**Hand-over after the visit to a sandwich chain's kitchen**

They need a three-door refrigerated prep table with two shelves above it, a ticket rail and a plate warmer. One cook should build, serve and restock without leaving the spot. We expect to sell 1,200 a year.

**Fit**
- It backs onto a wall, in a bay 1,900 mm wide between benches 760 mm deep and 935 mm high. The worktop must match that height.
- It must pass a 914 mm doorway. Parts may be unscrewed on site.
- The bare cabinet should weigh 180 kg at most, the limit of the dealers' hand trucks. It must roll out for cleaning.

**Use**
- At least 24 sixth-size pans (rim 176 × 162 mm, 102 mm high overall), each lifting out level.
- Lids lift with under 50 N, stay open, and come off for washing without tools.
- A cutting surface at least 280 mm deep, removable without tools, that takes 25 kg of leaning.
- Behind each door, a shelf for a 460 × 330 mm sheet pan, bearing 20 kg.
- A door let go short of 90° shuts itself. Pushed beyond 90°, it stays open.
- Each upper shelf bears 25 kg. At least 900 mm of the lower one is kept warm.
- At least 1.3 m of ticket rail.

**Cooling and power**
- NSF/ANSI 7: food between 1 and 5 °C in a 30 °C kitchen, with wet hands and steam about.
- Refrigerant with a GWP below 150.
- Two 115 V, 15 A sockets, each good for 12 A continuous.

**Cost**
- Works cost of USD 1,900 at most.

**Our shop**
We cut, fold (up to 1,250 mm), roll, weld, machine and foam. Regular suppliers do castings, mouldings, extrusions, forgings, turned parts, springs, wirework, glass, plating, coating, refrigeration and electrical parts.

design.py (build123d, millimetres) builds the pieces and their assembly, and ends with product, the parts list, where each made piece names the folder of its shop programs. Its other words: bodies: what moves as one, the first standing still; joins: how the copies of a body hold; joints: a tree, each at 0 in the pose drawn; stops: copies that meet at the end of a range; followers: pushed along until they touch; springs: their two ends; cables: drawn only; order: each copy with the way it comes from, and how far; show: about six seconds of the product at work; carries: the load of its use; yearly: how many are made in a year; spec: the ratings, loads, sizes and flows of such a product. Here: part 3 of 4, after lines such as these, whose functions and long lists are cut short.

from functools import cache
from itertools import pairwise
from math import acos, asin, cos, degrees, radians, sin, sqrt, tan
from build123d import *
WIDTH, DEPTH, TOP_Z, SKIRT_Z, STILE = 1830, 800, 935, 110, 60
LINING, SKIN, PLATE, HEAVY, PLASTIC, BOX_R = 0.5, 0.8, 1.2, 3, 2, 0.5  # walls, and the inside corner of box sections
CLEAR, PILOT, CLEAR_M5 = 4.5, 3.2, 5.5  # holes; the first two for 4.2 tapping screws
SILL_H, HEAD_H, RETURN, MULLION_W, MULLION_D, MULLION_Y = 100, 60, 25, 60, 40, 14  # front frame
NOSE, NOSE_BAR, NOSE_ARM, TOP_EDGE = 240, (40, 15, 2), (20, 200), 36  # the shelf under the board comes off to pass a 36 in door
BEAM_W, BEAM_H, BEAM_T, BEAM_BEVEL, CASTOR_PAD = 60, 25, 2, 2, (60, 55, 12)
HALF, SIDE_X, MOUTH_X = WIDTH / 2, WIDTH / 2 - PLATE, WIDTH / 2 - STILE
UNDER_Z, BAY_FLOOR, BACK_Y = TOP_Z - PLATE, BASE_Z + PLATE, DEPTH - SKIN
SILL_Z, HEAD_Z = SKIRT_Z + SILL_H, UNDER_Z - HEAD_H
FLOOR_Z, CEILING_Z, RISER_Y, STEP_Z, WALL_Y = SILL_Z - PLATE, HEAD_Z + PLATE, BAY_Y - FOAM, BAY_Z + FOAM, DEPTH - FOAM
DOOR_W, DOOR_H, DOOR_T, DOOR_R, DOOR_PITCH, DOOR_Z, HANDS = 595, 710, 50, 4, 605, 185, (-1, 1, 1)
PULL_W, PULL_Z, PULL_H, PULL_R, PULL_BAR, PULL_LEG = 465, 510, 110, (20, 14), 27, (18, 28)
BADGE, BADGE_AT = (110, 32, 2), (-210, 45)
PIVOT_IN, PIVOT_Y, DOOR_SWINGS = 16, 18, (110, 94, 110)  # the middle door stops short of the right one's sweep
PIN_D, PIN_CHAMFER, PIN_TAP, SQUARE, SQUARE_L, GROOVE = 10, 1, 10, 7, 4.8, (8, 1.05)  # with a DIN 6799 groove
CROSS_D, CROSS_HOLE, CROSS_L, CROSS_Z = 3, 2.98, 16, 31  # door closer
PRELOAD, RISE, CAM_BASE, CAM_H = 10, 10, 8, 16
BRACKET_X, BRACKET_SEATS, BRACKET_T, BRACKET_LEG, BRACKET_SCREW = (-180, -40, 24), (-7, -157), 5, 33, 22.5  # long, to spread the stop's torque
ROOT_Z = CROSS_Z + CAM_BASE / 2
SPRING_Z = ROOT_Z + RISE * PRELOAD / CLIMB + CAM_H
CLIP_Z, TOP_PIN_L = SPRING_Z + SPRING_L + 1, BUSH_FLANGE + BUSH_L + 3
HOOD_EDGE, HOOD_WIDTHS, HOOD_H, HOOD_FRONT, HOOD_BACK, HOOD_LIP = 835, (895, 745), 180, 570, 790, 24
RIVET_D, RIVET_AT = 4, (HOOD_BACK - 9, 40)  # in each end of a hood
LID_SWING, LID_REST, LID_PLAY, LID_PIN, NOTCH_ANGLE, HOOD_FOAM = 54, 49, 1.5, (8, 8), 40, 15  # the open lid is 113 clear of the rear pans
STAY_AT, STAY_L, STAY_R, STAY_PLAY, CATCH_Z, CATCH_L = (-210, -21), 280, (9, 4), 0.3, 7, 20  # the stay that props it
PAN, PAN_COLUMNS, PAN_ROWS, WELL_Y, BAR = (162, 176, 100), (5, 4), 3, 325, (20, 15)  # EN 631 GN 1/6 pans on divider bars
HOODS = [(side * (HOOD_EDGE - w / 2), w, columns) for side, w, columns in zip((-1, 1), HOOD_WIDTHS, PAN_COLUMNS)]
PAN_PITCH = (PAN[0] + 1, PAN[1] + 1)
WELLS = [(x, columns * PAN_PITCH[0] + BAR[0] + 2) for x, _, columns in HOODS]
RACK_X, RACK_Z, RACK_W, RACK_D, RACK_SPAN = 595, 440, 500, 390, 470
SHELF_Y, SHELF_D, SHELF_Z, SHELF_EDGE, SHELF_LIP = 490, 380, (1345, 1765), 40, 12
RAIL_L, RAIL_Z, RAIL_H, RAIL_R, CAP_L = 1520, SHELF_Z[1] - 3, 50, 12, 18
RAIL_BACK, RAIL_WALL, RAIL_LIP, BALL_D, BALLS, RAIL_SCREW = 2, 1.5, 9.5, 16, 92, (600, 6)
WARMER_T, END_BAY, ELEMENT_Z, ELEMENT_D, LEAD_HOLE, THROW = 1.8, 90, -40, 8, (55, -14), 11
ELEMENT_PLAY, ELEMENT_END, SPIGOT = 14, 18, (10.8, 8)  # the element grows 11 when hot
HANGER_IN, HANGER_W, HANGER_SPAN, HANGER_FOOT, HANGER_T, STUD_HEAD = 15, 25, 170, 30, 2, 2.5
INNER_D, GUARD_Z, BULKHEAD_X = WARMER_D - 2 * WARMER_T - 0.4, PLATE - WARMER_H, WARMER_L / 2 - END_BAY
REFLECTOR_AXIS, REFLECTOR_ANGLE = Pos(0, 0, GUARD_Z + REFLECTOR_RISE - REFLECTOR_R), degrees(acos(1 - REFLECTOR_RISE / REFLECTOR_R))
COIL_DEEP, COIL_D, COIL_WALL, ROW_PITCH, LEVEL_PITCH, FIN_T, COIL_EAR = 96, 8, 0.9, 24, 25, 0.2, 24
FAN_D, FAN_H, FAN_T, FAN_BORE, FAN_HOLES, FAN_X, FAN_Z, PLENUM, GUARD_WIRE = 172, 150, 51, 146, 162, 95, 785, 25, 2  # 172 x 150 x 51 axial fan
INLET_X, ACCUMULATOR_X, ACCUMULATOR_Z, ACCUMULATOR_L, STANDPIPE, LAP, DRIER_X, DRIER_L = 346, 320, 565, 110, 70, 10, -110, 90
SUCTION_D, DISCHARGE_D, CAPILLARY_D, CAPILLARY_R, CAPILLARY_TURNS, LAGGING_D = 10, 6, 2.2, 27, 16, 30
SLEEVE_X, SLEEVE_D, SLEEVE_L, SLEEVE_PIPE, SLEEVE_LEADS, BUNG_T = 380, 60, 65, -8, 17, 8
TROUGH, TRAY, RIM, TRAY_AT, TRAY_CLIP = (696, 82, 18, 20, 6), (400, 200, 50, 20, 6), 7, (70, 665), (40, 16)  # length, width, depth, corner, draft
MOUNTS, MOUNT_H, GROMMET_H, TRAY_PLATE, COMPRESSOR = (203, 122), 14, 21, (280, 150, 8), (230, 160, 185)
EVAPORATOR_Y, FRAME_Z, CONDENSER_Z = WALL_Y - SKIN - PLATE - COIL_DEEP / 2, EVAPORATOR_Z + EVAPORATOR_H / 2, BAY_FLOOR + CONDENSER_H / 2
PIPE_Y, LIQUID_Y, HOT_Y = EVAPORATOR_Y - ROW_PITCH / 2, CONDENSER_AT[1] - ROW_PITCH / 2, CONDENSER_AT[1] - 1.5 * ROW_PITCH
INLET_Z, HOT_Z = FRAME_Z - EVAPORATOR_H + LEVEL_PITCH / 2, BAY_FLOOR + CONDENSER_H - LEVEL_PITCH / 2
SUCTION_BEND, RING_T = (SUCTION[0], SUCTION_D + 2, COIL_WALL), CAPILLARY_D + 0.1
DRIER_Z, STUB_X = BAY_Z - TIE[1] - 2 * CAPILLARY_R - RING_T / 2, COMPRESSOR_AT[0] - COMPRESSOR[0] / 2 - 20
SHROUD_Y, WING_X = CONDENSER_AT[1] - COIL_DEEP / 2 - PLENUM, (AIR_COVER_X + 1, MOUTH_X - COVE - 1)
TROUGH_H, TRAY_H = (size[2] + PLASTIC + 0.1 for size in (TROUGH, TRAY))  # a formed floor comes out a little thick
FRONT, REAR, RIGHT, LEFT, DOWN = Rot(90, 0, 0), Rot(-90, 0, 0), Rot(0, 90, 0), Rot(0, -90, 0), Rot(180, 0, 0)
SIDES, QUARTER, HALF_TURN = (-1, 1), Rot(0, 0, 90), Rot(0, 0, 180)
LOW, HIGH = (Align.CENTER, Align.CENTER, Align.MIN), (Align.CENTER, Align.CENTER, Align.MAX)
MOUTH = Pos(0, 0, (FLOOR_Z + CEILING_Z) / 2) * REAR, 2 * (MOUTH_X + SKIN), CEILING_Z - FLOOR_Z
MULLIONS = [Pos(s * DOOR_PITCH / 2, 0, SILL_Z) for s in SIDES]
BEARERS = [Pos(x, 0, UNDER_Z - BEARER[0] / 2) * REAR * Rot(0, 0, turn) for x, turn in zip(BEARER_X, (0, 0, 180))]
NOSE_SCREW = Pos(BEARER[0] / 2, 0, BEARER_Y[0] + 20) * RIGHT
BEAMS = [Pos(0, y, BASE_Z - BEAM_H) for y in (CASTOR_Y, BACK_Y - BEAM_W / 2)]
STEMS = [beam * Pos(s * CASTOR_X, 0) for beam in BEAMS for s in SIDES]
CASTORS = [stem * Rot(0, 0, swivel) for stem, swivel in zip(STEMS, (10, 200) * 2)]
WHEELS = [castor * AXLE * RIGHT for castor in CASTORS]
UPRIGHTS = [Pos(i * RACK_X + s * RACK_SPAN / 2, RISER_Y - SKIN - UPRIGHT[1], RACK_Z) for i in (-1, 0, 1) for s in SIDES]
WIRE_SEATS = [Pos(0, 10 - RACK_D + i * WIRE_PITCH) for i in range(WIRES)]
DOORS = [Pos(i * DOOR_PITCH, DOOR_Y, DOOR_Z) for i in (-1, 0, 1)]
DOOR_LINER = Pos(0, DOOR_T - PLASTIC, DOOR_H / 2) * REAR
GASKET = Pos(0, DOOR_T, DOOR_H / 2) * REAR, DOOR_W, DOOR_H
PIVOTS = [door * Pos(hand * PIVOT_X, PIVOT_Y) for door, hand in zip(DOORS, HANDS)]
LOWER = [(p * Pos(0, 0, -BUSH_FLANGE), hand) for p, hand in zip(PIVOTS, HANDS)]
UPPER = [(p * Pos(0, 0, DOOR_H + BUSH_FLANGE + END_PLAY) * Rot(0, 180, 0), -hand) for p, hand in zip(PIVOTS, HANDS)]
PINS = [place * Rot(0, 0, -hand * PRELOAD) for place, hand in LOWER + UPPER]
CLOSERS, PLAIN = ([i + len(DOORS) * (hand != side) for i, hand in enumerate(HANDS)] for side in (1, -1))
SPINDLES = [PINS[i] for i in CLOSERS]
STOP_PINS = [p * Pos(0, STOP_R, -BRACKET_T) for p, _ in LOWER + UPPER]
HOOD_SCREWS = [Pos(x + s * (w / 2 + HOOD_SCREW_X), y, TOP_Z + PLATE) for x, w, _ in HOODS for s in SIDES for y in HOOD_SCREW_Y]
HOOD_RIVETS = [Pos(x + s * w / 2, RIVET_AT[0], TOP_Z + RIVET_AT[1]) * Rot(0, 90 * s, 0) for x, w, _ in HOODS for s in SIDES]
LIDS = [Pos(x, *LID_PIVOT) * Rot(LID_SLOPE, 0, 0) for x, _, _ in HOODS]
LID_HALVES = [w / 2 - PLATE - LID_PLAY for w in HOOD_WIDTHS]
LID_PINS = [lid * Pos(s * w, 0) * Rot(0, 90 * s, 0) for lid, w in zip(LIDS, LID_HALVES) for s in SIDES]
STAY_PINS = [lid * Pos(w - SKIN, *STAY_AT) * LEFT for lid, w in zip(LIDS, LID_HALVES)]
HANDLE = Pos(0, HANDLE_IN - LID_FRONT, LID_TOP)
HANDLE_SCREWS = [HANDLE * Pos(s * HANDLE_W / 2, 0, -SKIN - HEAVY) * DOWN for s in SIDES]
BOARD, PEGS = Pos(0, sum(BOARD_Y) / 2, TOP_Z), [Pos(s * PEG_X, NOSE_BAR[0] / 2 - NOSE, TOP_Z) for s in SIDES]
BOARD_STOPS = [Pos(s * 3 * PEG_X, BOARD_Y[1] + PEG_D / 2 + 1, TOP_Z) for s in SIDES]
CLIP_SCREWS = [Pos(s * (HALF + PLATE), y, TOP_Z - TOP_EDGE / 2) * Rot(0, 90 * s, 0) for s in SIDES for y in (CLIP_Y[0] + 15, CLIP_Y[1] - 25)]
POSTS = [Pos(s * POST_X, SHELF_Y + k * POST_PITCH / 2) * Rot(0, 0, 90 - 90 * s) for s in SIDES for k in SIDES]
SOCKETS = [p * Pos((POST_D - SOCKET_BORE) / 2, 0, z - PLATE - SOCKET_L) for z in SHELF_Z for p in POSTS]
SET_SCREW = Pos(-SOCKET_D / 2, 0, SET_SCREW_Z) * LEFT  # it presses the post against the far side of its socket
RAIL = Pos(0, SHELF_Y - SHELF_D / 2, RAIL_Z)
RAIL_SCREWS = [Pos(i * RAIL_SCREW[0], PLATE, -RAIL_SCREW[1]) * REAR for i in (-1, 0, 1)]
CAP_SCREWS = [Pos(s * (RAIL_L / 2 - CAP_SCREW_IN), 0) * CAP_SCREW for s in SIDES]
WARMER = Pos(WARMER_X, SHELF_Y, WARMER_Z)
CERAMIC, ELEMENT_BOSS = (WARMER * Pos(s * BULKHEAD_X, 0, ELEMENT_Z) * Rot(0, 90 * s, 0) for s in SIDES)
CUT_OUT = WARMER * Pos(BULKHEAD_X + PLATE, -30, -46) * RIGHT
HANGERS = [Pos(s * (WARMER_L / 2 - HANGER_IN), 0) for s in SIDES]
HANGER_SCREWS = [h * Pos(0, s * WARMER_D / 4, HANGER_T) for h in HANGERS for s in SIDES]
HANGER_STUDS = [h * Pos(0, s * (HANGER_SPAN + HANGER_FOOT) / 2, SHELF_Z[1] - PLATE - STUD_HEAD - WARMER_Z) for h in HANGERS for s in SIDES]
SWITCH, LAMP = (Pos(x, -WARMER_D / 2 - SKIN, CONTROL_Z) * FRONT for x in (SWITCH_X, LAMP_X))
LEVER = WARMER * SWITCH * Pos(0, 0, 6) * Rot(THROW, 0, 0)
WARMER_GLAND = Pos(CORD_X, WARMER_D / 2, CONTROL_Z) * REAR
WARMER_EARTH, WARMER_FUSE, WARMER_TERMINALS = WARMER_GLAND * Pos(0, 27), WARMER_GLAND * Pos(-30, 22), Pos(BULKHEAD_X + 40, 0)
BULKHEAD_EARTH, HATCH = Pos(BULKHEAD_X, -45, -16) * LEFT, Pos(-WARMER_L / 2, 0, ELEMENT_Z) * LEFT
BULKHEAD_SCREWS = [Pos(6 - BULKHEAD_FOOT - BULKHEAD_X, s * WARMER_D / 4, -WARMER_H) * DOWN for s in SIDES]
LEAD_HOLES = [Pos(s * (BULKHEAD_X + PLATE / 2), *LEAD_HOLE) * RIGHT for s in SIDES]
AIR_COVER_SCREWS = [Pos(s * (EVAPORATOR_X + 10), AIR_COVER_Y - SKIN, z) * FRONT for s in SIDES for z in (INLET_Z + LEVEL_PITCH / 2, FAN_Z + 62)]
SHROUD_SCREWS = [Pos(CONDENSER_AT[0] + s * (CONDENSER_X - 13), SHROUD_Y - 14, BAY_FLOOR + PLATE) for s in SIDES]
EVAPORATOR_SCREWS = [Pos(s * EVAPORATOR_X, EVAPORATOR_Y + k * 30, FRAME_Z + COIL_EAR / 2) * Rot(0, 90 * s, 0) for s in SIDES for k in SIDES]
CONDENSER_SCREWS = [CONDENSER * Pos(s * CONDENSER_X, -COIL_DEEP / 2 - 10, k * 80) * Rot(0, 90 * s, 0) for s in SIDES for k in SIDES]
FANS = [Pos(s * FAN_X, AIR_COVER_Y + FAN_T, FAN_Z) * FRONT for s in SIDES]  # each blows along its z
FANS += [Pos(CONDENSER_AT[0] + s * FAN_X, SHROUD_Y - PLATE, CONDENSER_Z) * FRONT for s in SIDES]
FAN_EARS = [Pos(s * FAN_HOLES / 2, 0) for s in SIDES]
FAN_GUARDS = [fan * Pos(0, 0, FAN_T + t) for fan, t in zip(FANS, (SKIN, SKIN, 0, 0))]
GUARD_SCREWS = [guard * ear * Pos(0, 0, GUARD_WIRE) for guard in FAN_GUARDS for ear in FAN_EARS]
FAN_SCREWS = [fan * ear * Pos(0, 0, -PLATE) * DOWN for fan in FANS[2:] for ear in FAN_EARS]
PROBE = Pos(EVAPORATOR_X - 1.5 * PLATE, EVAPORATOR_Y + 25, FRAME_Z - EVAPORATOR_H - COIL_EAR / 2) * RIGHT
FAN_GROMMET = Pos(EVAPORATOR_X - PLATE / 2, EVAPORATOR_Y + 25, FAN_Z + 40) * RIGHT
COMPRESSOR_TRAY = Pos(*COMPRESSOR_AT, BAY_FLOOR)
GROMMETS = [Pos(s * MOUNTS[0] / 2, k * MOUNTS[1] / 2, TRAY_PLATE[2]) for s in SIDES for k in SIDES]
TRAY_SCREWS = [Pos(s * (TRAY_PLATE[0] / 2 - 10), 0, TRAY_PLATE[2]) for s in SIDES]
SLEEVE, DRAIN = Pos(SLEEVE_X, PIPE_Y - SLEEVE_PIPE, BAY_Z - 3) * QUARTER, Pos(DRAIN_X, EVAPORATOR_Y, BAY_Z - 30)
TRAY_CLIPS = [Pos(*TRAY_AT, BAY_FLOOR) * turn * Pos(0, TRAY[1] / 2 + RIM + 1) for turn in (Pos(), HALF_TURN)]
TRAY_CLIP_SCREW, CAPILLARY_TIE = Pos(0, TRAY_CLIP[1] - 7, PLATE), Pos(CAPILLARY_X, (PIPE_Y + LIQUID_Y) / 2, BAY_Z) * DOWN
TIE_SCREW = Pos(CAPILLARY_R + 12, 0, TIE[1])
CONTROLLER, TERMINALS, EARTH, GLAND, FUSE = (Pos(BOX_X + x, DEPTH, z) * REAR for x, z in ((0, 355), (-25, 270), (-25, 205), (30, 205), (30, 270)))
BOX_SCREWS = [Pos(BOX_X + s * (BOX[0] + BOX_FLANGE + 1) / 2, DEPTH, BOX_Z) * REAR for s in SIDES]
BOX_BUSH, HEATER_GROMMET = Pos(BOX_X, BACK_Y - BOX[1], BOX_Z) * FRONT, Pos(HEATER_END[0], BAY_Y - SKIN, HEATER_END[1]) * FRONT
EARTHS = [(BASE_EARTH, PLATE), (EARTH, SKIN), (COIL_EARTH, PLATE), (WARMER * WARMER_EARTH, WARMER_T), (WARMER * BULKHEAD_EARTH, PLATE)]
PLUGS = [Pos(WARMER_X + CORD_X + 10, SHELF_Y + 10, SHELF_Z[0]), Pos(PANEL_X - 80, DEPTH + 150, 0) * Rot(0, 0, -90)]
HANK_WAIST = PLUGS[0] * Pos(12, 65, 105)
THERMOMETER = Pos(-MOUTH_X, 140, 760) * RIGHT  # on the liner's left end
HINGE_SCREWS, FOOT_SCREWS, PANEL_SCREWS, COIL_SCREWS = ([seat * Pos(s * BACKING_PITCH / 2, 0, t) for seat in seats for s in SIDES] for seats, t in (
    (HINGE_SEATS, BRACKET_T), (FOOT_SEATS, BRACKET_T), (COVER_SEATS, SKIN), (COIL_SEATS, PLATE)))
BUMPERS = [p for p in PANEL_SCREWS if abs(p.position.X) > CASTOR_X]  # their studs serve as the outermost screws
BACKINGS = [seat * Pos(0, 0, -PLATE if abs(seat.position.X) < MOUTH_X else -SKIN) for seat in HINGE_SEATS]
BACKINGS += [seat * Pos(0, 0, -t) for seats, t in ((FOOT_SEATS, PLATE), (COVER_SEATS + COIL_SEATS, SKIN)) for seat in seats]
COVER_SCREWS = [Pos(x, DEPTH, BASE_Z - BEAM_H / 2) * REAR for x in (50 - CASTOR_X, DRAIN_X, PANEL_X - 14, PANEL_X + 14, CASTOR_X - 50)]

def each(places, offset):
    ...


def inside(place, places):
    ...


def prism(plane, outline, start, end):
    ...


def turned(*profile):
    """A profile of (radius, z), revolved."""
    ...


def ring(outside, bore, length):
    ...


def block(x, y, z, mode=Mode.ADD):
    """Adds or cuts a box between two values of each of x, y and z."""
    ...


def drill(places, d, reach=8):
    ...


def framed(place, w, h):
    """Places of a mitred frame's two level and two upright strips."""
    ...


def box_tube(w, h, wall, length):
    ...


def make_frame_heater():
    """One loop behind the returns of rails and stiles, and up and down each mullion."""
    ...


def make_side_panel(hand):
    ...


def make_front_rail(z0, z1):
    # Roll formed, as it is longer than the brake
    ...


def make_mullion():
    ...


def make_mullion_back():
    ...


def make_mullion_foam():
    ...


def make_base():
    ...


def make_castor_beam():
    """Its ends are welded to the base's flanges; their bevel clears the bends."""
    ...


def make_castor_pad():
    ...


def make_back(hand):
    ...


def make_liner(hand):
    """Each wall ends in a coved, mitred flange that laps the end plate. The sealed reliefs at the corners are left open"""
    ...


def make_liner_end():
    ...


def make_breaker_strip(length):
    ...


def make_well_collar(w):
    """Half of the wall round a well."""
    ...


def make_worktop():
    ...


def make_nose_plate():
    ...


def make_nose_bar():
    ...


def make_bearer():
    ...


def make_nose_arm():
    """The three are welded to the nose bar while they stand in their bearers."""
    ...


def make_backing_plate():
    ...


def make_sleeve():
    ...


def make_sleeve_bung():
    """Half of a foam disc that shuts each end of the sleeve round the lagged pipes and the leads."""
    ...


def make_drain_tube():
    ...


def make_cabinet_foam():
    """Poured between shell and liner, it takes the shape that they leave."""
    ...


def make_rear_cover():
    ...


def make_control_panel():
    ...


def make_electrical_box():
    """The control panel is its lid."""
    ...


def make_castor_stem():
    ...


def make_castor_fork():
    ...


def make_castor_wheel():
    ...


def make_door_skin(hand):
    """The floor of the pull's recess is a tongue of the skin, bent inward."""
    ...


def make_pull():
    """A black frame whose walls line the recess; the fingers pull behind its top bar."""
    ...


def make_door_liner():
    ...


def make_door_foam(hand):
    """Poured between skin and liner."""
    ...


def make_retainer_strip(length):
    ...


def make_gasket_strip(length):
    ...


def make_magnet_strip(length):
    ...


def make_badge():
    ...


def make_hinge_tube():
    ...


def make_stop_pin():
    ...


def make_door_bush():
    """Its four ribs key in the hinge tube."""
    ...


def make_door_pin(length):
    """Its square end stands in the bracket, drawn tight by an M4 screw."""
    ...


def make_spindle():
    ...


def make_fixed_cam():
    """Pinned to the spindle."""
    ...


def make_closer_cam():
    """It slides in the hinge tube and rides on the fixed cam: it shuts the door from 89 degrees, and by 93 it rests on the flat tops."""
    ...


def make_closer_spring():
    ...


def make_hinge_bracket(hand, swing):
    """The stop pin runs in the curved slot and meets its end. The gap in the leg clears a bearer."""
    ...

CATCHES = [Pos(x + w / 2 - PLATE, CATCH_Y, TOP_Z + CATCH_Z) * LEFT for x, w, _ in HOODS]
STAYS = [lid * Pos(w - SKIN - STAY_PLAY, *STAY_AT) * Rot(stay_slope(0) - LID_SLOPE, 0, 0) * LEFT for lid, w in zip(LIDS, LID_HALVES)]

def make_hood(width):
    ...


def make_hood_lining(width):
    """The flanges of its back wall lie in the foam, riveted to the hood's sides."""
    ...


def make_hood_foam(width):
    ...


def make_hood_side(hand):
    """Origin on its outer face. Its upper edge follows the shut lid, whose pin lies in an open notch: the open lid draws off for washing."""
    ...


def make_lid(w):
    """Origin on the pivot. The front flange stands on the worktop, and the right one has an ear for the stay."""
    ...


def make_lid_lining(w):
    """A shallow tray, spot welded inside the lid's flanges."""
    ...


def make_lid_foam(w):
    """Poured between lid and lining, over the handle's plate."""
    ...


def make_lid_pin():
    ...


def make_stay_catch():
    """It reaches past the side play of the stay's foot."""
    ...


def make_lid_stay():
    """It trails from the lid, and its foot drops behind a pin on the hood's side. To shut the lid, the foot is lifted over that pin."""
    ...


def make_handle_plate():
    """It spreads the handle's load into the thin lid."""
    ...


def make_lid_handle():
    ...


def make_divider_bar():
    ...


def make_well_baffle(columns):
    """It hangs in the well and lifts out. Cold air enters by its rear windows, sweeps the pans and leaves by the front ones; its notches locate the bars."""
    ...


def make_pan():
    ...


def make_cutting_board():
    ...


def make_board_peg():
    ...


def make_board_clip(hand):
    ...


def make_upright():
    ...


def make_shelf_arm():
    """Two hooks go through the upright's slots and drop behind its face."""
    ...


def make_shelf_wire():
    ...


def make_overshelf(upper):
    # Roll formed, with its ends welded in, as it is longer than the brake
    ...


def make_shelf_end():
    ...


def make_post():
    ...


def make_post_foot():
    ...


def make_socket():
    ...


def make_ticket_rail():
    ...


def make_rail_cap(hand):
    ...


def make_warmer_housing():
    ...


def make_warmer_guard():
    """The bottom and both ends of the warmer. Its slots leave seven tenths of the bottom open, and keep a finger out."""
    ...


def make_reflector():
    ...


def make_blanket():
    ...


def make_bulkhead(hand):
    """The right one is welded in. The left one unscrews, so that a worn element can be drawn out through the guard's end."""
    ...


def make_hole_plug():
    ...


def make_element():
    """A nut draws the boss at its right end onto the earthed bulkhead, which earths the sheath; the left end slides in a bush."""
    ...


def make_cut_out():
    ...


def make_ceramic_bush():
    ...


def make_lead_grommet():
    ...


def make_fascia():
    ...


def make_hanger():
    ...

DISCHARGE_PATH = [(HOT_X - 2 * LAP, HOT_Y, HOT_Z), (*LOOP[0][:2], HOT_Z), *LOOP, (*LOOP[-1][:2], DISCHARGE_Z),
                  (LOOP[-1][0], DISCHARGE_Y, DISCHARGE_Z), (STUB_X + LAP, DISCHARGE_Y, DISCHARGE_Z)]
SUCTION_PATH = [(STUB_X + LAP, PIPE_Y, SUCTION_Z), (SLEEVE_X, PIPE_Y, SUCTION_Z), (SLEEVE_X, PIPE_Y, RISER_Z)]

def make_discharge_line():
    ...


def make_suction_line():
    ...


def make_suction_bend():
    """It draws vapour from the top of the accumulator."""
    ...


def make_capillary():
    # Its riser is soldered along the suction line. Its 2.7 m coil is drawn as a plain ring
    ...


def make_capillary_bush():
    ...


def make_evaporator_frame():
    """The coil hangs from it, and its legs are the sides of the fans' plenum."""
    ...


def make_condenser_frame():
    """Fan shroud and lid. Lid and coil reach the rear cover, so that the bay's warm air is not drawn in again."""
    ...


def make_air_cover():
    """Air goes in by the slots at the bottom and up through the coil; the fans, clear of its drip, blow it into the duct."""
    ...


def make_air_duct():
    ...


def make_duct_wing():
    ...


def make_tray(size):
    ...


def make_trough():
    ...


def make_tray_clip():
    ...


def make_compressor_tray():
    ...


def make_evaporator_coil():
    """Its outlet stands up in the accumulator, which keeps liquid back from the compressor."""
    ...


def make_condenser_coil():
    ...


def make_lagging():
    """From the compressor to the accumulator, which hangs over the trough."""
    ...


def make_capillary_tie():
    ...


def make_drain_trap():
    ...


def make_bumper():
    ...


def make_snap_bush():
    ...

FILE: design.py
def make_compressor():
    origin = COMPRESSOR_TRAY * Pos(0, 0, TRAY_PLATE[2] + MOUNT_H)
    with BuildPart() as shell:
        with BuildSketch():
            SlotOverall(*COMPRESSOR[:2])
        extrude(amount=COMPRESSOR[2])
        fillet(shell.edges().group_by(Axis.Z)[-1], 35)
        fillet(shell.edges().group_by(Axis.Z)[0], 25)
        with BuildSketch():
            RectangleRounded(MOUNTS[0] + 30, MOUNTS[1] + 30, 15)
        extrude(amount=2)
        drill(GROMMETS, 16, 10)
        with Locations(Pos(20 - COMPRESSOR[0] / 2, -30, 100) * LEFT):
            Cylinder(3, 50, align=LOW)  # charging tube
        block((COMPRESSOR[0] / 2 - 10, COMPRESSOR[0] / 2 + 35), (-30, 30), (60, 120))  # relay and overload
        for end, d in ((SUCTION_PATH[0], SUCTION_D), (DISCHARGE_PATH[-1], DISCHARGE_D)):
            stub = origin.inverse() * Pos(end) * Pos(-LAP, 0) * RIGHT
            add(stub * turned((d / 2 + 0.1, 0), (d / 2 + 1.2, 0), (d / 2 + 1.2, 70), (d / 2 - 1, 70), (d / 2 - 1, LAP), (d / 2 + 0.1, LAP)))
    return origin * shell.part

def make_grommet():
    return turned((3.2, 0), (14, 0), (14, MOUNT_H), (8, MOUNT_H), (8, MOUNT_H + 2), (11, MOUNT_H + 2), (11, GROMMET_H), (3.2, GROMMET_H))


def make_shell(d, length, inlet, outlet):
    """A spun copper vessel with a socket at each end."""
    r, a, b = d / 2, inlet / 2 + 0.1, outlet / 2 + 0.1
    return turned((a, 0), (a + 1, 0), (a + 1, LAP), (r, 2 * LAP), (r, length - 2 * LAP), (b + 1, length - LAP), (b + 1, length), (b, length),
                  (b, length - LAP), (r - 1, length - 2 * LAP), (r - 1, 2 * LAP), (a, LAP))


def make_fan_frame():
    with BuildPart() as frame:
        Cylinder(FAN_D / 2, FAN_T, align=LOW)
        Box(FAN_D + 2, FAN_H, FAN_T, align=LOW, mode=Mode.INTERSECT)
        Hole(FAN_BORE / 2)
        with Locations((0, 0, FAN_T)):
            Box(FAN_BORE + 4, 8, 5, align=HIGH)
            Cylinder(30, 12, align=HIGH)
            Cylinder(4, FAN_T - 16, align=HIGH)
        drill(FAN_EARS, 4, FAN_T)  # M4
    return frame.part


def make_fan_guard():
    hub, rim = 34, FAN_BORE // 2 + 2
    with BuildPart() as guard:
        with BuildSketch():
            for r in range(rim, hub, -8):
                Circle(r)
                Circle(r - GUARD_WIRE, mode=Mode.SUBTRACT)
            with PolarLocations((FAN_HOLES / 2 + hub) / 2, 2):
                SlotCenterToCenter(FAN_HOLES / 2 - hub, 9)
        extrude(amount=GUARD_WIRE)
        drill(FAN_EARS, CLEAR)
    return guard.part


def make_fan_rotor():
    with BuildPart() as rotor:
        Cylinder(30, 24, align=LOW)
        with PolarLocations(FAN_BORE / 4 + 8, 5):
            with Locations(Pos(0, 0, 14) * Rot(30, 0, 0)):
                Box(FAN_BORE / 2 - 26, 46, 2)
        Hole(4.1)
    return rotor.part


def make_controller():
    with BuildPart() as case:
        Box(74, 32, 5, align=LOW)
        Box(70.8, 28.8, 60, align=HIGH)
        add(prism(Plane.XZ, [(-36, -SKIN), (36, -SKIN), (35, -10), (-35, -10)], -6, 6))  # spring clips
    return case.part


def make_terminal_block():
    with BuildPart() as body:
        Box(40, 22, 18, align=HIGH)
        Hole(PILOT / 2)
    return body.part


def make_switch_body():
    z = -SKIN - WARMER_T
    with BuildPart() as body:
        block((-8, 8), (-15, 15), (z, z - 24))
        add(turned((0, z), (6, z), (6, 9), (4, 9), (4, 2), (0, 2)))
    return body.part


def make_switch_lever():
    with BuildPart() as lever:
        Sphere(3.95)
        add(turned((0, 0), (1.8, 0), (2.5, 15), (1.5, 17), (0, 17)))
    return lever.part


def make_pilot_lamp():
    z = -SKIN - WARMER_T
    return turned((0, 6), (6, 5), (9, 2), (9, 0), (6.2, 0), (6.2, z), (6.7, z), (6, z - 5), (6, -28), (0, -28))


def make_fuse_holder():
    return turned((0, 12), (7, 12), (7, 3), (8, 3), (8, 0), (6, 0), (6, -10), (5, -10), (5, -38), (0, -38))


def make_plug():
    """NEMA 5-15, lying on its side."""
    with BuildPart() as plug:
        with BuildSketch(Plane.XZ):
            RectangleRounded(30, 24, 8, align=(Align.CENTER, Align.MIN))
        extrude(amount=-35)
        with Locations((-6.35, -8, 15), (6.35, -8, 15)):
            Box(1.5, 16, 6.3)
        with Locations(Pos(0, 0, 4) * FRONT):
            Cylinder(2.4, 21, align=LOW)
    return plug.part


def make_screw(d, length, head, high):
    return turned((0, -length), (d / 2, -length), (d / 2, 0), (head / 2, 0), (head / 2, high / 3), (head / 4, high), (0, high))


def make_rivet(d, grip):
    """A blind rivet, drawn solid"""
    head = [(d / 2, 0), (0.875 * d, 0), (0.6 * d, 0.4 * d), (0, 0.6 * d)]
    return turned(*head, *[(r, -grip - z) for r, z in head[::-1]])


def make_weld_screw():
    return turned((0, -10), (3, -10), (3, 0), (7, 0), (7, STUD_HEAD), (0, STUD_HEAD))


def make_nut(d, flats, high):
    with BuildPart() as nut:
        with BuildSketch():
            RegularPolygon(flats / 2, 6, major_radius=False)
        extrude(amount=high)
        Hole(d / 2)
    return nut.part


def make_gland():
    return turned((4, -8), (8, -8), (8, 0), (10.5, 0), (10.5, 20), (7.6, 25), (4, 25))


if __name__ == "__main__":
    sill, jambs = framed(*MOUTH)
    gasket_level, gasket_upright = ([door * p for door in DOORS for p in pair] for pair in framed(*GASKET))
    tapping_screw = make_screw(4.2, 9.5, 8, 3.5)
    fuses = [(FUSE, SKIN), (WARMER * WARMER_FUSE, WARMER_T)]
    blocks = [(TERMINALS, SKIN), (WARMER * WARMER_TERMINALS, WARMER_T)]
    glands = [(GLAND, SKIN), (WARMER * WARMER_GLAND, WARMER_T)]
    ball_y = -RAIL_BACK - BALL_D / 2
    ball_z = -2 * RAIL_R - ball_y - (RAIL_R - RAIL_WALL - BALL_D / 2) * 2 ** 0.5
    brackets = [(p, (hand, swing)) for (p, hand), swing in zip(LOWER + UPPER, 2 * DOOR_SWINGS)]
    (outer, middle, _), hoods = DOOR_SWINGS, [Pos(x, 0, TOP_Z) for x, _, _ in HOODS]
    assembly = Compound(children=[
        make_side_panel(-1),  # Left side panel-1
        make_side_panel(1),  # Right side panel-1
        make_front_rail(SKIRT_Z, SILL_Z),  # Bottom rail-1
        make_front_rail(HEAD_Z, UNDER_Z),  # Top rail-1
        *(MULLIONS * make_mullion()),  # Mullion
        *(each(MULLIONS, Pos(0, MULLION_Y + MULLION_D / 2)) * make_mullion_back()),  # Mullion back
        *(each(MULLIONS, Pos(0, MULLION_Y + MULLION_D / 2)) * make_mullion_foam()),  # Mullion foam
        make_frame_heater(),  # Frame heater-1
        make_base(),  # Base-1
        *(BEAMS * make_castor_beam()),  # Castor beam
        *(each(STEMS, Pos(0, 0, BEAM_T)) * make_castor_pad()),  # Castor pad
        *(STEMS * make_castor_stem()),  # Castor stem
        *(CASTORS * make_castor_fork()),  # Castor fork
        *(WHEELS * make_castor_wheel()),  # Castor wheel
        make_back(-1),  # Left back-1
        make_back(1),  # Right back-1
        make_liner(-1),  # Left liner-1
        make_liner(1),  # Right liner-1
        *([Pos(s * (MOUTH_X + SKIN / 2), 0) for s in SIDES] * make_liner_end()),  # Liner end
        *(sill * make_breaker_strip(MOUTH[1])),  # Long breaker strip
        *(jambs * make_breaker_strip(MOUTH[2])),  # Short breaker strip
        *(inside(Pos(WELLS[0][0], WELL_Y, CEILING_Z), [Pos(), HALF_TURN]) * make_well_collar(WELLS[0][1])),  # Left well collar
        *(inside(Pos(WELLS[1][0], WELL_Y, CEILING_Z), [Pos(), HALF_TURN]) * make_well_collar(WELLS[1][1])),  # Right well collar
        make_worktop(),  # Worktop-1
        make_nose_plate(),  # Nose plate-1
        Pos(2 * PLATE - HALF, NOSE_BAR[0] / 2 - NOSE, UNDER_Z - NOSE_BAR[1] / 2) * RIGHT * make_nose_bar(),  # Nose bar-1
        *(BEARERS * make_bearer()),  # Bearer
        *(BEARERS * make_nose_arm()),  # Nose arm
        *(each(BEARERS, NOSE_SCREW) * make_screw(5, 12, 9.5, 2.75)),  # Nose screw
        *((PEGS + BOARD_STOPS) * make_board_peg()),  # Board peg
        *(BACKINGS * make_backing_plate()),  # Backing plate
        SLEEVE * make_sleeve(),  # Pipe sleeve-1
        *([SLEEVE * Pos(0, 0, up) * turn for up in (BUNG_T / 2, SLEEVE_L - BUNG_T / 2) for turn in (Pos(), DOWN)] * make_sleeve_bung()),  # Sleeve bung
        DRAIN * make_drain_tube(),  # Drain tube-1
        make_drain_trap(),  # Drain trap-1
        make_cabinet_foam(),  # Cabinet foam-1
        make_rear_cover(),  # Rear cover-1
        make_control_panel(),  # Control panel-1
        make_electrical_box(),  # Electrical box-1
        BOX_BUSH * make_snap_bush(),  # Snap bush-1
        *(BUMPERS * make_bumper()),  # Bumper
        DOORS[0] * make_door_skin(-1),  # Left door skin-1
        *(DOORS[1:] * make_door_skin(1)),  # Right door skin
        DOORS[0] * make_door_foam(-1),  # Left door foam-1
        *(DOORS[1:] * make_door_foam(1)),  # Right door foam
        *(each(DOORS, DOOR_LINER) * make_door_liner()),  # Door liner
        *(each(DOORS, Pos(0, 0, PULL_Z)) * make_pull()),  # Pull
        DOORS[0] * Pos(BADGE_AT[0], 0, BADGE_AT[1]) * FRONT * make_badge(),  # Badge-1
        *(gasket_level * make_retainer_strip(DOOR_W)),  # Level retainer
        *(gasket_upright * make_retainer_strip(DOOR_H)),  # Upright retainer
        *(gasket_level * make_gasket_strip(DOOR_W)),  # Level gasket
        *(gasket_upright * make_gasket_strip(DOOR_H)),  # Upright gasket
        *(gasket_level * make_magnet_strip(DOOR_W)),  # Level magnet
        *(gasket_upright * make_magnet_strip(DOOR_H)),  # Upright magnet
        *(each(PIVOTS, Pos(0, 0, SKIN)) * make_hinge_tube()),  # Hinge tube
        *(STOP_PINS * make_stop_pin()),  # Stop pin
        *((PIVOTS + each(PIVOTS, Pos(0, 0, DOOR_H) * DOWN)) * make_door_bush()),  # Door bush
        *(SPINDLES * make_spindle()),  # Spindle
        *([PINS[i] for i in PLAIN] * make_door_pin(TOP_PIN_L)),  # Top pin
        *(each(SPINDLES, Pos(-CROSS_L / 2, 0, CROSS_Z) * RIGHT) * Cylinder(CROSS_D / 2, CROSS_L, align=LOW)),  # Cross pin
        *(each(SPINDLES, Pos(0, 0, ROOT_Z)) * make_fixed_cam()),  # Fixed cam
        *(each(SPINDLES, Pos(0, 0, SPRING_Z - CAM_H) * Rot(0, 0, PRELOAD)) * make_closer_cam()),  # Closer cam
        *(each(SPINDLES, Pos(0, 0, SPRING_Z)) * make_closer_spring()),  # Closer spring
        *(each(SPINDLES, Pos(0, 0, CLIP_Z - 1)) * ring(16, PIN_D + 0.1, 1)),  # Spring washer
        *(each(SPINDLES, Pos(0, 0, CLIP_Z)) * ring(16, 8, 1)),  # Spindle clip
        *([p for p, kind in brackets if kind == (1, outer)] * make_hinge_bracket(1, outer)),  # Hinge bracket A
        *([p for p, kind in brackets if kind == (-1, outer)] * make_hinge_bracket(-1, outer)),  # Hinge bracket B
        LOWER[1][0] * make_hinge_bracket(1, middle),  # Middle bracket A-1
        UPPER[1][0] * make_hinge_bracket(-1, middle),  # Middle bracket B-1
        *(each(PINS, Pos(0, 0, -BRACKET_T) * DOWN) * ring(12, 4.3, 1)),  # Pin washer
        *(each(PINS, Pos(0, 0, -BRACKET_T - 1) * DOWN) * make_screw(4, 8, 7.6, 2.2)),  # Pin screw
        *((HINGE_SCREWS + FOOT_SCREWS) * make_screw(5, 12, 9.5, 2.75)),  # Bracket screw
        hoods[0] * make_hood(HOOD_WIDTHS[0]),  # Left hood-1
        hoods[1] * make_hood(HOOD_WIDTHS[1]),  # Right hood-1
        hoods[0] * make_hood_lining(HOOD_WIDTHS[0]),  # Left hood lining-1
        hoods[1] * make_hood_lining(HOOD_WIDTHS[1]),  # Right hood lining-1
        hoods[0] * make_hood_foam(HOOD_WIDTHS[0]),  # Left hood foam-1
        hoods[1] * make_hood_foam(HOOD_WIDTHS[1]),  # Right hood foam-1
        *([Pos(x - w / 2, 0, TOP_Z) for x, w, _ in HOODS] * make_hood_side(-1)),  # Left hood side
        *([Pos(x + w / 2, 0, TOP_Z) for x, w, _ in HOODS] * make_hood_side(1)),  # Right hood side
        *(HOOD_RIVETS * make_rivet(RIVET_D, PLATE + LINING)),  # Hood rivet
        LIDS[0] * make_lid(LID_HALVES[0]),  # Left lid-1
        LIDS[1] * make_lid(LID_HALVES[1]),  # Right lid-1
        LIDS[0] * make_lid_lining(LID_HALVES[0]),  # Left lid lining-1
        LIDS[1] * make_lid_lining(LID_HALVES[1]),  # Right lid lining-1
        LIDS[0] * make_lid_foam(LID_HALVES[0]),  # Left lid foam-1
        LIDS[1] * make_lid_foam(LID_HALVES[1]),  # Right lid foam-1
        *(each(LIDS, HANDLE) * make_lid_handle()),  # Lid handle
        *(each(LIDS, HANDLE * Pos(0, 0, -SKIN)) * make_handle_plate()),  # Handle plate
        *([lid * p for lid in LIDS for p in HANDLE_SCREWS] * make_screw(4, 10, 7.6, 2.2)),  # Handle screw
        *((LID_PINS + STAY_PINS) * make_lid_pin()),  # Lid pin
        *(CATCHES * make_stay_catch()),  # Stay catch
        *(STAYS * make_lid_stay()),  # Lid stay
        *(each(STAYS, Pos(0, 0, HEAVY + STAY_PLAY)) * ring(15, LID_PIN[0], 1.3)),  # Stay clip
        Pos(HOODS[0][0], WELL_Y) * make_well_baffle(PAN_COLUMNS[0]),  # Left well baffle-1

        Pos(HOODS[1][0], WELL_Y) * make_well_baffle(PAN_COLUMNS[1]),  # Right well baffle-1
        *([Pos(x + (i - n / 2) * PAN_PITCH[0], WELL_Y, TOP_Z) for x, _, n in HOODS for i in range(n + 1)] * make_divider_bar()),  # Divider bar
        *([Pos(x, WELL_Y, TOP_Z + PLATE + PLASTIC) * p * DOWN for x, _, n in HOODS for p in GridLocations(*PAN_PITCH, n, PAN_ROWS)] * make_pan()),  # Pan
        BOARD * make_cutting_board(),  # Cutting board-1
        make_board_clip(-1),  # Left board clip-1
        make_board_clip(1),  # Right board clip-1
        *(UPRIGHTS * make_upright()),  # Upright
        *(UPRIGHTS * make_shelf_arm()),  # Shelf arm
        *([p * Pos(RACK_SPAN / 2, 0) * seat for p in UPRIGHTS[::2] for seat in WIRE_SEATS] * make_shelf_wire()),  # Shelf wire
        *(each(POSTS, Pos(0, 0, TOP_Z)) * make_post()),  # Post
        *(each(POSTS, Pos(0, 0, TOP_Z)) * make_post_foot()),  # Post foot
        Pos(0, SHELF_Y, SHELF_Z[0]) * make_overshelf(False),  # Lower shelf-1
        Pos(0, SHELF_Y, SHELF_Z[1]) * make_overshelf(True),  # Upper shelf-1
        *([Pos(s * (HALF - PLATE / 2), SHELF_Y, z) for z in SHELF_Z for s in SIDES] * make_shelf_end()),  # Shelf end
        *(SOCKETS * make_socket()),  # Socket
        *(each(SOCKETS, SET_SCREW) * Cylinder(3, 8, align=HIGH)),  # Set screw
        RAIL * make_ticket_rail(),  # Ticket rail-1
        RAIL * Pos(-RAIL_L / 2, 0) * make_rail_cap(-1),  # Left rail cap-1
        RAIL * Pos(RAIL_L / 2, 0) * make_rail_cap(1),  # Right rail cap-1
        *(inside(RAIL, CAP_SCREWS) * make_screw(2.2, 6.5, 4.2, 1.8)),  # Cap screw
        *([RAIL * Pos(0, ball_y, ball_z) * p for p in GridLocations(RAIL_L / BALLS, 0, BALLS, 1)] * Sphere(BALL_D / 2)),  # Rail ball
        *(inside(RAIL, RAIL_SCREWS) * make_screw(4.2, 6.5, 8, 3.5)),  # Rail screw
        WARMER * make_warmer_housing(),  # Warmer housing-1
        WARMER * make_warmer_guard(),  # Warmer guard-1
        WARMER * REFLECTOR_AXIS * make_reflector(),  # Reflector-1
        WARMER * REFLECTOR_AXIS * make_blanket(),  # Blanket-1
        WARMER * make_bulkhead(-1),  # Left bulkhead-1
        WARMER * make_bulkhead(1),  # Right bulkhead-1
        *(inside(WARMER, BULKHEAD_SCREWS) * make_screw(4.2, 6.5, 8, 3.5)),  # Bulkhead screw
        WARMER * HATCH * make_hole_plug(),  # Hole plug-1
        WARMER * Pos(0, 0, ELEMENT_Z) * RIGHT * make_element(),  # Element-1
        CERAMIC * make_ceramic_bush(),  # Ceramic bush-1
        CERAMIC * Pos(0, 0, PLATE) * ring(18, SPIGOT[0], 1.5),  # Bush clip-1
        ELEMENT_BOSS * Pos(0, 0, PLATE) * ring(15, 8.4, 0.8),  # Element washer-1
        ELEMENT_BOSS * Pos(0, 0, PLATE + 0.8) * make_nut(8, 13, 4),  # Element nut-1
        CUT_OUT * make_cut_out(),  # Thermal cut-out-1
        CUT_OUT * Pos(0, 0, -PLATE) * DOWN * make_nut(4, 7, 3.2),  # Cut-out nut-1
        *([*inside(WARMER, LEAD_HOLES), PROBE, FAN_GROMMET, HEATER_GROMMET * Pos(0, 0, -SKIN / 2)] * make_lead_grommet()),  # Lead grommet
        WARMER * make_fascia(),  # Fascia-1
        WARMER * SWITCH * make_switch_body(),  # Switch body-1
        LEVER * make_switch_lever(),  # Switch lever-1
        *([p for p, _ in fuses] * make_fuse_holder()),  # Fuse holder
        *([*[p * Pos(0, 0, -t) * DOWN for p, t in fuses], WARMER * SWITCH] * make_nut(12, 15, 3)),  # Panel nut
        WARMER * LAMP * make_pilot_lamp(),  # Pilot lamp-1
        *(inside(WARMER, HANGERS) * make_hanger()),  # Hanger
        *(inside(WARMER, HANGER_STUDS) * make_weld_screw()),  # Hanger stud
        *(each(inside(WARMER, HANGER_STUDS), Pos(0, 0, -HANGER_T) * DOWN) * make_nut(6, 10, 5.2)),  # Hanger nut
        make_evaporator_frame(),  # Evaporator frame-1
        make_condenser_frame(),  # Condenser frame-1
        make_evaporator_coil(),  # Evaporator coil-1
        make_condenser_coil(),  # Condenser coil-1
        *((EVAPORATOR_SCREWS + CONDENSER_SCREWS) * tapping_screw),  # Coil screw
        make_air_cover(),  # Air cover-1
        make_air_duct(),  # Air duct-1
        *([Pos(s * sum(WING_X) / 2, 0) for s in SIDES] * make_duct_wing()),  # Duct wing
        *(FANS * make_fan_frame()),  # Fan frame
        *(each(FANS, Pos(0, 0, 14.5)) * make_fan_rotor()),  # Fan rotor
        *(FAN_GUARDS * make_fan_guard()),  # Fan guard
        Pos(0, EVAPORATOR_Y, STEP_Z + SKIN + TROUGH_H) * DOWN * make_trough(),  # Drain trough-1
        Pos(*TRAY_AT, BAY_FLOOR + TRAY_H) * DOWN * make_tray(TRAY),  # Evaporation tray-1
        *(TRAY_CLIPS * make_tray_clip()),  # Tray clip
        COMPRESSOR_TRAY * make_compressor_tray(),  # Compressor tray-1
        make_compressor(),  # Compressor-1
        *(inside(COMPRESSOR_TRAY, GROMMETS) * make_grommet()),  # Grommet
        *(each(inside(COMPRESSOR_TRAY, GROMMETS), Pos(0, 0, GROMMET_H)) * ring(18, 6.4, 1.6)),  # Compressor washer
        *(each(inside(COMPRESSOR_TRAY, GROMMETS), Pos(0, 0, GROMMET_H + 1.6)) * make_screw(6, 30, 10.5, 3.3)),  # Compressor screw
        make_discharge_line(),  # Discharge line-1
        Pos(DRIER_X, LIQUID_Y, DRIER_Z) * RIGHT * make_shell(19, DRIER_L, COIL_D, CAPILLARY_D),  # Drier-1
        make_capillary(),  # Capillary-1
        CAPILLARY_TIE * make_capillary_tie(),  # Capillary tie-1
        Pos(INLET_X - LAP, PIPE_Y, INLET_Z) * RIGHT * make_capillary_bush(),  # Capillary bush-1
        Pos(ACCUMULATOR_X, PIPE_Y, ACCUMULATOR_Z) * make_shell(25, ACCUMULATOR_L, COIL_D, SUCTION_BEND[1]),  # Accumulator-1
        make_suction_bend(),  # Suction bend-1
        make_suction_line(),  # Suction line-1
        make_lagging(),  # Lagging-1
        CONTROLLER * make_controller(),  # Controller-1
        PROBE * Cylinder(3, 30),  # Probe-1
        *([p * Pos(0, 0, -t) for p, t in blocks] * make_terminal_block()),  # Terminal block
        *([p for p, _ in EARTHS] * make_screw(4, 10, 7.6, 2.2)),  # Earth screw
        *([p * Pos(0, 0, -t) * DOWN for p, t in EARTHS] * ring(8, 4.3, 0.5)),  # Earth washer
        *([p * Pos(0, 0, -t - 0.5) * DOWN for p, t in EARTHS] * make_nut(4, 7, 3.2)),  # Earth nut
        *([p for p, _ in glands] * make_gland()),  # Cord gland
        *([p * Pos(0, 0, -t) * DOWN for p, t in glands] * make_nut(16, 22, 5)),  # Gland nut
        *(PLUGS * make_plug()),  # Plug
        HANK_WAIST * Pos(0, 0, -2) * box_tube(18.5, 30.5, 1.2, 4),  # Cord tie-1
        THERMOMETER * Cylinder(25, 12, align=LOW),  # Thermometer-1
        *(HOOD_SCREWS * tapping_screw),  # Hood screw
        *(CLIP_SCREWS * make_screw(4.2, 6.5, 8, 3.5)),  # Clip screw
        *((COVER_SCREWS + BOX_SCREWS) * tapping_screw),  # Cover screw
        *([p for p in COIL_SCREWS + PANEL_SCREWS if p not in BUMPERS] * make_screw(5, 10, 9.5, 2.75)),  # Panel screw
        *(AIR_COVER_SCREWS * tapping_screw),  # Air cover screw
        *(SHROUD_SCREWS * tapping_screw),  # Shroud screw
        *([*each(TRAY_CLIPS, TRAY_CLIP_SCREW), CAPILLARY_TIE * TIE_SCREW] * tapping_screw),  # Bay screw
        *(inside(COMPRESSOR_TRAY, TRAY_SCREWS) * make_screw(4.2, 13, 8, 3.5)),  # Tray screw
        *((GUARD_SCREWS + FAN_SCREWS) * make_screw(4, 10, 7.6, 2.2)),  # Fan screw
        *(inside(WARMER, HANGER_SCREWS) * tapping_screw),  # Hanger screw
        *([p for p, _ in blocks] * make_screw(4.2, 13, 8, 3.5)),  # Terminal screw
    ])


def n(name, first, last=None):
    """Names of the copies first to last."""
    return [f"{name}-{i}" for i in range(first, (last or first) + 1)]


def joined(kind, one, others):
    return [[one, other, kind] for other in others]


def put(copies, *path):
    """A step of assembly, with the moves that would take it out again."""
    copies = [copies] if isinstance(copies, str) else copies
    return {"put": copies, "path": path} if path else {"put": copies}


def built(name, steps, *path):
    return [{"group": name, "steps": steps}, put("@" + name, *path)]


def poured(copy):
    return {"put": [copy], "in_place": "poured"}


def x(mm): return (mm, 0, 0)
def y(mm): return (0, mm, 0)
def z(mm): return (0, 0, mm)
def at(place): return tuple(place.position)
def way(place, mm=1): return tuple(Plane(place).z_dir * mm)


SS304, SS430, GALVANISED = "stainless steel 304", "stainless steel 430", "galvanised steel DX51D"
MADE = {
    (SS430, "stainless steel"): ["Left side panel", "Right side panel", "Bottom rail", "Top rail", "Mullion", "Left door skin", "Right door skin",
                                 "Warmer guard", "Reflector", "Left bulkhead", "Right bulkhead"],
    (SS304, "stainless steel"): [
        "Left liner", "Right liner", "Liner end", "Left well collar", "Right well collar", "Worktop", "Nose plate", "Nose bar", "Nose arm", "Bearer",
        "Board peg", "Pipe sleeve", "Hinge tube", "Stop pin", "Hinge bracket A", "Hinge bracket B", "Middle bracket A", "Middle bracket B",
        *[f"{side} {piece}" for piece in ("hood", "hood side", "hood lining", "lid", "lid lining", "well baffle", "board clip") for side in ("Left", "Right")],
        "Lid handle", "Handle plate", "Lid pin", "Lid stay", "Stay catch", "Divider bar", "Upright", "Shelf arm", "Shelf wire", "Post", "Post foot",
        "Lower shelf", "Upper shelf", "Shelf end", "Socket", "Hanger", "Evaporator frame", "Air cover", "Air duct", "Duct wing", "Castor pad"],
    ("stainless spring steel 301", "stainless steel"): ["Closer spring"],
    ("stainless steel 303", "stainless steel"): ["Spindle", "Top pin"],
    ("stainless steel 420", "stainless steel"): ["Closer cam", "Fixed cam"],
    (GALVANISED, "zinc steel"): ["Base", "Castor beam", "Left back", "Right back", "Rear cover", "Control panel", "Electrical box", "Condenser frame", "Tray clip"],
    ("mild steel S235", "zinc steel"): ["Backing plate", "Compressor tray"],
    ("aluminium 6063-T6", "aluminium"): ["Ticket rail", "Warmer housing"],
    ("copper", "copper"): ["Discharge line", "Suction line", "Suction bend", "Capillary", "Capillary bush"],
    ("PVC", "grey plastic"): ["Mullion back", "Long breaker strip", "Short breaker strip", "Drain tube", "Level retainer", "Upright retainer"],
    ("TPE", "black plastic"): ["Level gasket", "Upright gasket"],
    ("ABS", "black plastic"): ["Pull", "Badge"],
    ("ABS", "white plastic"): ["Door liner", "Drain trough"],
    ("ABS", "grey plastic"): ["Left rail cap", "Right rail cap"],
    ("PP", "white plastic"): ["Evaporation tray"],
    ("acetal (POM)", "black plastic"): ["Door bush"],
    ("HDPE", "#ecebdd plastic"): ["Cutting board"],
    ("foam", "#e8dca0 plastic"): ["Cabinet foam", "Mullion foam", *[f"{side} {piece} foam" for piece in ("door", "hood", "lid") for side in ("Left", "Right")]],
    ("foam", "dark grey plastic"): ["Sleeve bung"],
    ("PC V0", "black plastic"): ["Fascia"],
}

STANDARD = {  # machine screws, except the earth studs, come with a locking patch
    "TAPPING 4.2x9.5": ["Hood screw", "Cover screw", "Air cover screw", "Shroud screw", "Hanger screw", "Coil screw", "Bay screw"],
    "TAPPING 4.2x6.5": ["Rail screw", "Clip screw", "Bulkhead screw"], "TAPPING 4.2x13": ["Tray screw", "Terminal screw"],
    "ISO7380 M4x8": ["Pin screw"], "ISO7380 M4x10": ["Handle screw", "Earth screw", "Fan screw"],
    "ISO7380 M5x10": ["Panel screw"], "ISO7380 M5x12": ["Bracket screw", "Nose screw"], "ISO7380 M6x30": ["Compressor screw"], "ISO4026 M6x8": ["Set screw"],
    "ISO4035 M8": ["Element nut"], "ISO4032 M4": ["Earth nut", "Cut-out nut"], "ISO4032 M6": ["Hanger nut"],
    "TAPPING 2.2x6.5": ["Cap screw"], "RIVET 4x1.7": ["Hood rivet"], "ISO2338 3x16": ["Cross pin"], "DIN6799 8": ["Spindle clip"],
}


def thread(male, d, pitch, start, end, x=0):
    return {"male": male, "d": d, "pitch": pitch, "from": (x, 0, start), "to": (x, 0, end)}


def unit(name, material, finish, grams=None, *threads):
    piece = {"bought": name, "material": material, "finish": finish, "grams": grams, "threads": threads}
    return {word: value for word, value in piece.items() if value}


CASTOR = "swivel castor 100 mm with side brake, M12 stem, 150 kg"
FAN, TOGGLE = "axial fan 172 x 150 x 51, 115 V 30 W, 340 m3/h, thermally protected", "toggle switch 125 V 15 A"
UNITS = {
    "Cord gland": {"bought": "GLAND M16"},
    "Lead grommet": unit("silicone grommet for an 11 mm hole", "silicone", "white rubber"),
    "Castor stem": unit(CASTOR, "mild steel S235", "zinc steel", 120, thread(True, 12, 1.75, 0, 15)),
    "Castor fork": unit(CASTOR, "mild steel S235", "zinc steel", 350),
    "Castor wheel": unit(CASTOR, "PP", "dark grey plastic", 250),
    "Pin washer": unit("large washer ISO 7093 M4", SS304, "stainless steel"),
    "Compressor washer": unit("large washer ISO 7093 M6", SS304, "stainless steel"),
    "Earth washer": unit("serrated lock washer DIN 6798 M4", SS304, "stainless steel"),
    "Fuse holder": unit("panel fuse holder 6.3 x 32 with a slow 12 A fuse, 250 V", "bakelite", "black plastic", 10, thread(True, 12, 0.75, 0, -10)),
    "Panel nut": unit("panel nut M12 x 0.75", "brass C360", "chrome", 2, thread(False, 12, 0.75, 0, 3)),
    "Level magnet": unit("flexible magnet strip 10 x 3", "rubber", "black rubber"),
    "Upright magnet": unit("flexible magnet strip 10 x 3", "rubber", "black rubber"),
    "Spring washer": unit("shim ring DIN 988 10 x 16 x 1", SS304, "stainless steel"),
    "Stay clip": unit("push-on retaining clip for an 8 mm shaft", "stainless spring steel 301", "stainless steel", 1),
    "Frame heater": unit("anti-sweat heater cord 3 mm, 115 V 50 W, self-regulating at 50 C", "silicone", "white rubber", 110),
    "Bumper": unit("rubber buffer 25 x 80 with an M5 stud", "rubber EPDM", "black rubber", 45, thread(True, 5, 0.8, 0, -10)),
    "Snap bush": unit("snap bushing for a 22.2 mm hole", "PA6", "black plastic", 2),
    "Pan": unit("food pan GN 1/6 x 100", "copolyester", "clear", 150),
    "Rail ball": unit("glass ball 16 mm", "glass", "clear") | {"rattles": True},
    "Element": unit("sheathed heating element 120 V 850 W, M8 boss, M3 terminals", SS304, "blackened steel", 300, thread(True, 8, 1.25, BULKHEAD_X, BULKHEAD_X + 10)),
    "Element washer": unit("serrated lock washer DIN 6798 M8", SS304, "stainless steel"),
    "Thermal cut-out": unit("bimetal thermal cut-out 200 C, 125 V 15 A, M4 stud", "ceramic", "white paint", 8, thread(True, 4, 0.7, 0, -7)),
    "Blanket": unit("glass wool blanket 10 mm, 550 C", "glass", "white paint", 120),
    "Ceramic bush": unit("steatite terminal bush 8 mm", "ceramic", "white paint"),
    "Bush clip": unit("push-on retaining clip for an 11 mm shaft", "stainless spring steel 301", "stainless steel", 1),
    "Hole plug": unit("snap-in hole plug 12.5 mm, stainless", "stainless spring steel 301", "stainless steel", 1),
    "Switch body": unit(TOGGLE, "bakelite", "black plastic", 20, thread(True, 12, 0.75, -2, 9)),
    "Switch lever": unit(TOGGLE, "brass C360", "chrome", 3),
    "Pilot lamp": unit("neon pilot lamp 120 V 0.3 W, snap-in 12.5 mm", "PC", "#401010 plastic", 5),
    "Hanger stud": unit("weld screw M6 x 10 with a flat 14 mm head, stainless", SS304, "stainless steel", 5, thread(True, 6, 1, 0, -10)),
    "Fan frame": unit(FAN, "aluminium A380", "black paint", 650, *[thread(False, 4, 0.7, 0, FAN_T, s * FAN_HOLES / 2) for s in SIDES]),
    "Fan rotor": unit(FAN, "PBT-GF30", "black plastic", 250),
    "Fan guard": unit("wire finger guard for a 172 x 150 fan", "mild steel S235", "zinc steel", 50),
    "Compressor": unit("hermetic compressor R290, 115 V 450 W, 3100 BTU/h at -7 C, with start relay and overload protector",
                       "mild steel S235", "black paint", 11000),
    "Evaporator coil": unit("finned evaporator coil 560 x 200 x 96, 32 tubes, 4.9 m2, epoxy coated, 900 W at 10 K", "copper", "black paint", 4600),
    "Condenser coil": unit("finned condenser coil 410 x 225 x 96, 36 tubes, 5.3 m2, 1350 W at 14 K, 32 bar", "copper", "black paint", 4400),
    "Lagging": unit("nitrile foam pipe insulation 12 x 9, slit", "foam", "black rubber", 20),
    "Capillary tie": unit("screw-down mount with a 7.6 mm cable tie", "PA6", "white plastic", 3),
    "Drain trap": unit("PVC condensate trap for a 16 mm tube", "PVC", "grey plastic", 55),
    "Grommet": unit("compressor mounting grommet with sleeve", "rubber EPDM", "black rubber"),
    "Drier": unit("copper filter drier 15 g", "copper", "copper", 45),
    "Accumulator": unit("copper suction accumulator 25 x 110", "copper", "copper", 70),
    "Controller": unit("refrigeration controller 32 x 74, 115 V, sealed 16 A relay, timed defrost", "ABS V0", "black plastic", 150),
    "Probe": unit("NTC temperature probe 6 x 30", "TPE", "black plastic", 5),
    "Terminal block": unit("terminal block, 2 poles of 6 tabs, 250 V 20 A, 150 C", "bakelite", "black plastic", 25),
    "Cord tie": unit("cable tie 4 x 120", "PA6", "black plastic", 1),
    "Thermometer": unit("self-adhesive dial thermometer 50 mm, -30 to 30 C", SS304, "stainless steel", 30),
    "Gland nut": unit("gland lock nut M16 x 1.5", "PA6", "black plastic", 2, thread(False, 16, 1.5, 0, 5)),
    "Plug": unit("NEMA 5-15 plug on 3-core cord, 125 V 15 A", "PVC", "black plastic", 40),
}

bodies, joints, stops, followers, springs, joins, hang_doors, fit_hoods, fit_lids, fit_racks = {"cabinet": []}, *([] for _ in range(9))

# Doors. Spindle and fixed cam stand still; the greased closer cam turns with the door, climbs the ramps and squeezes the spring.
BRACKETS = [("Hinge bracket B-1", "Hinge bracket A-2"), ("Middle bracket A-1", "Middle bracket B-1"), ("Hinge bracket A-1", "Hinge bracket B-2")]
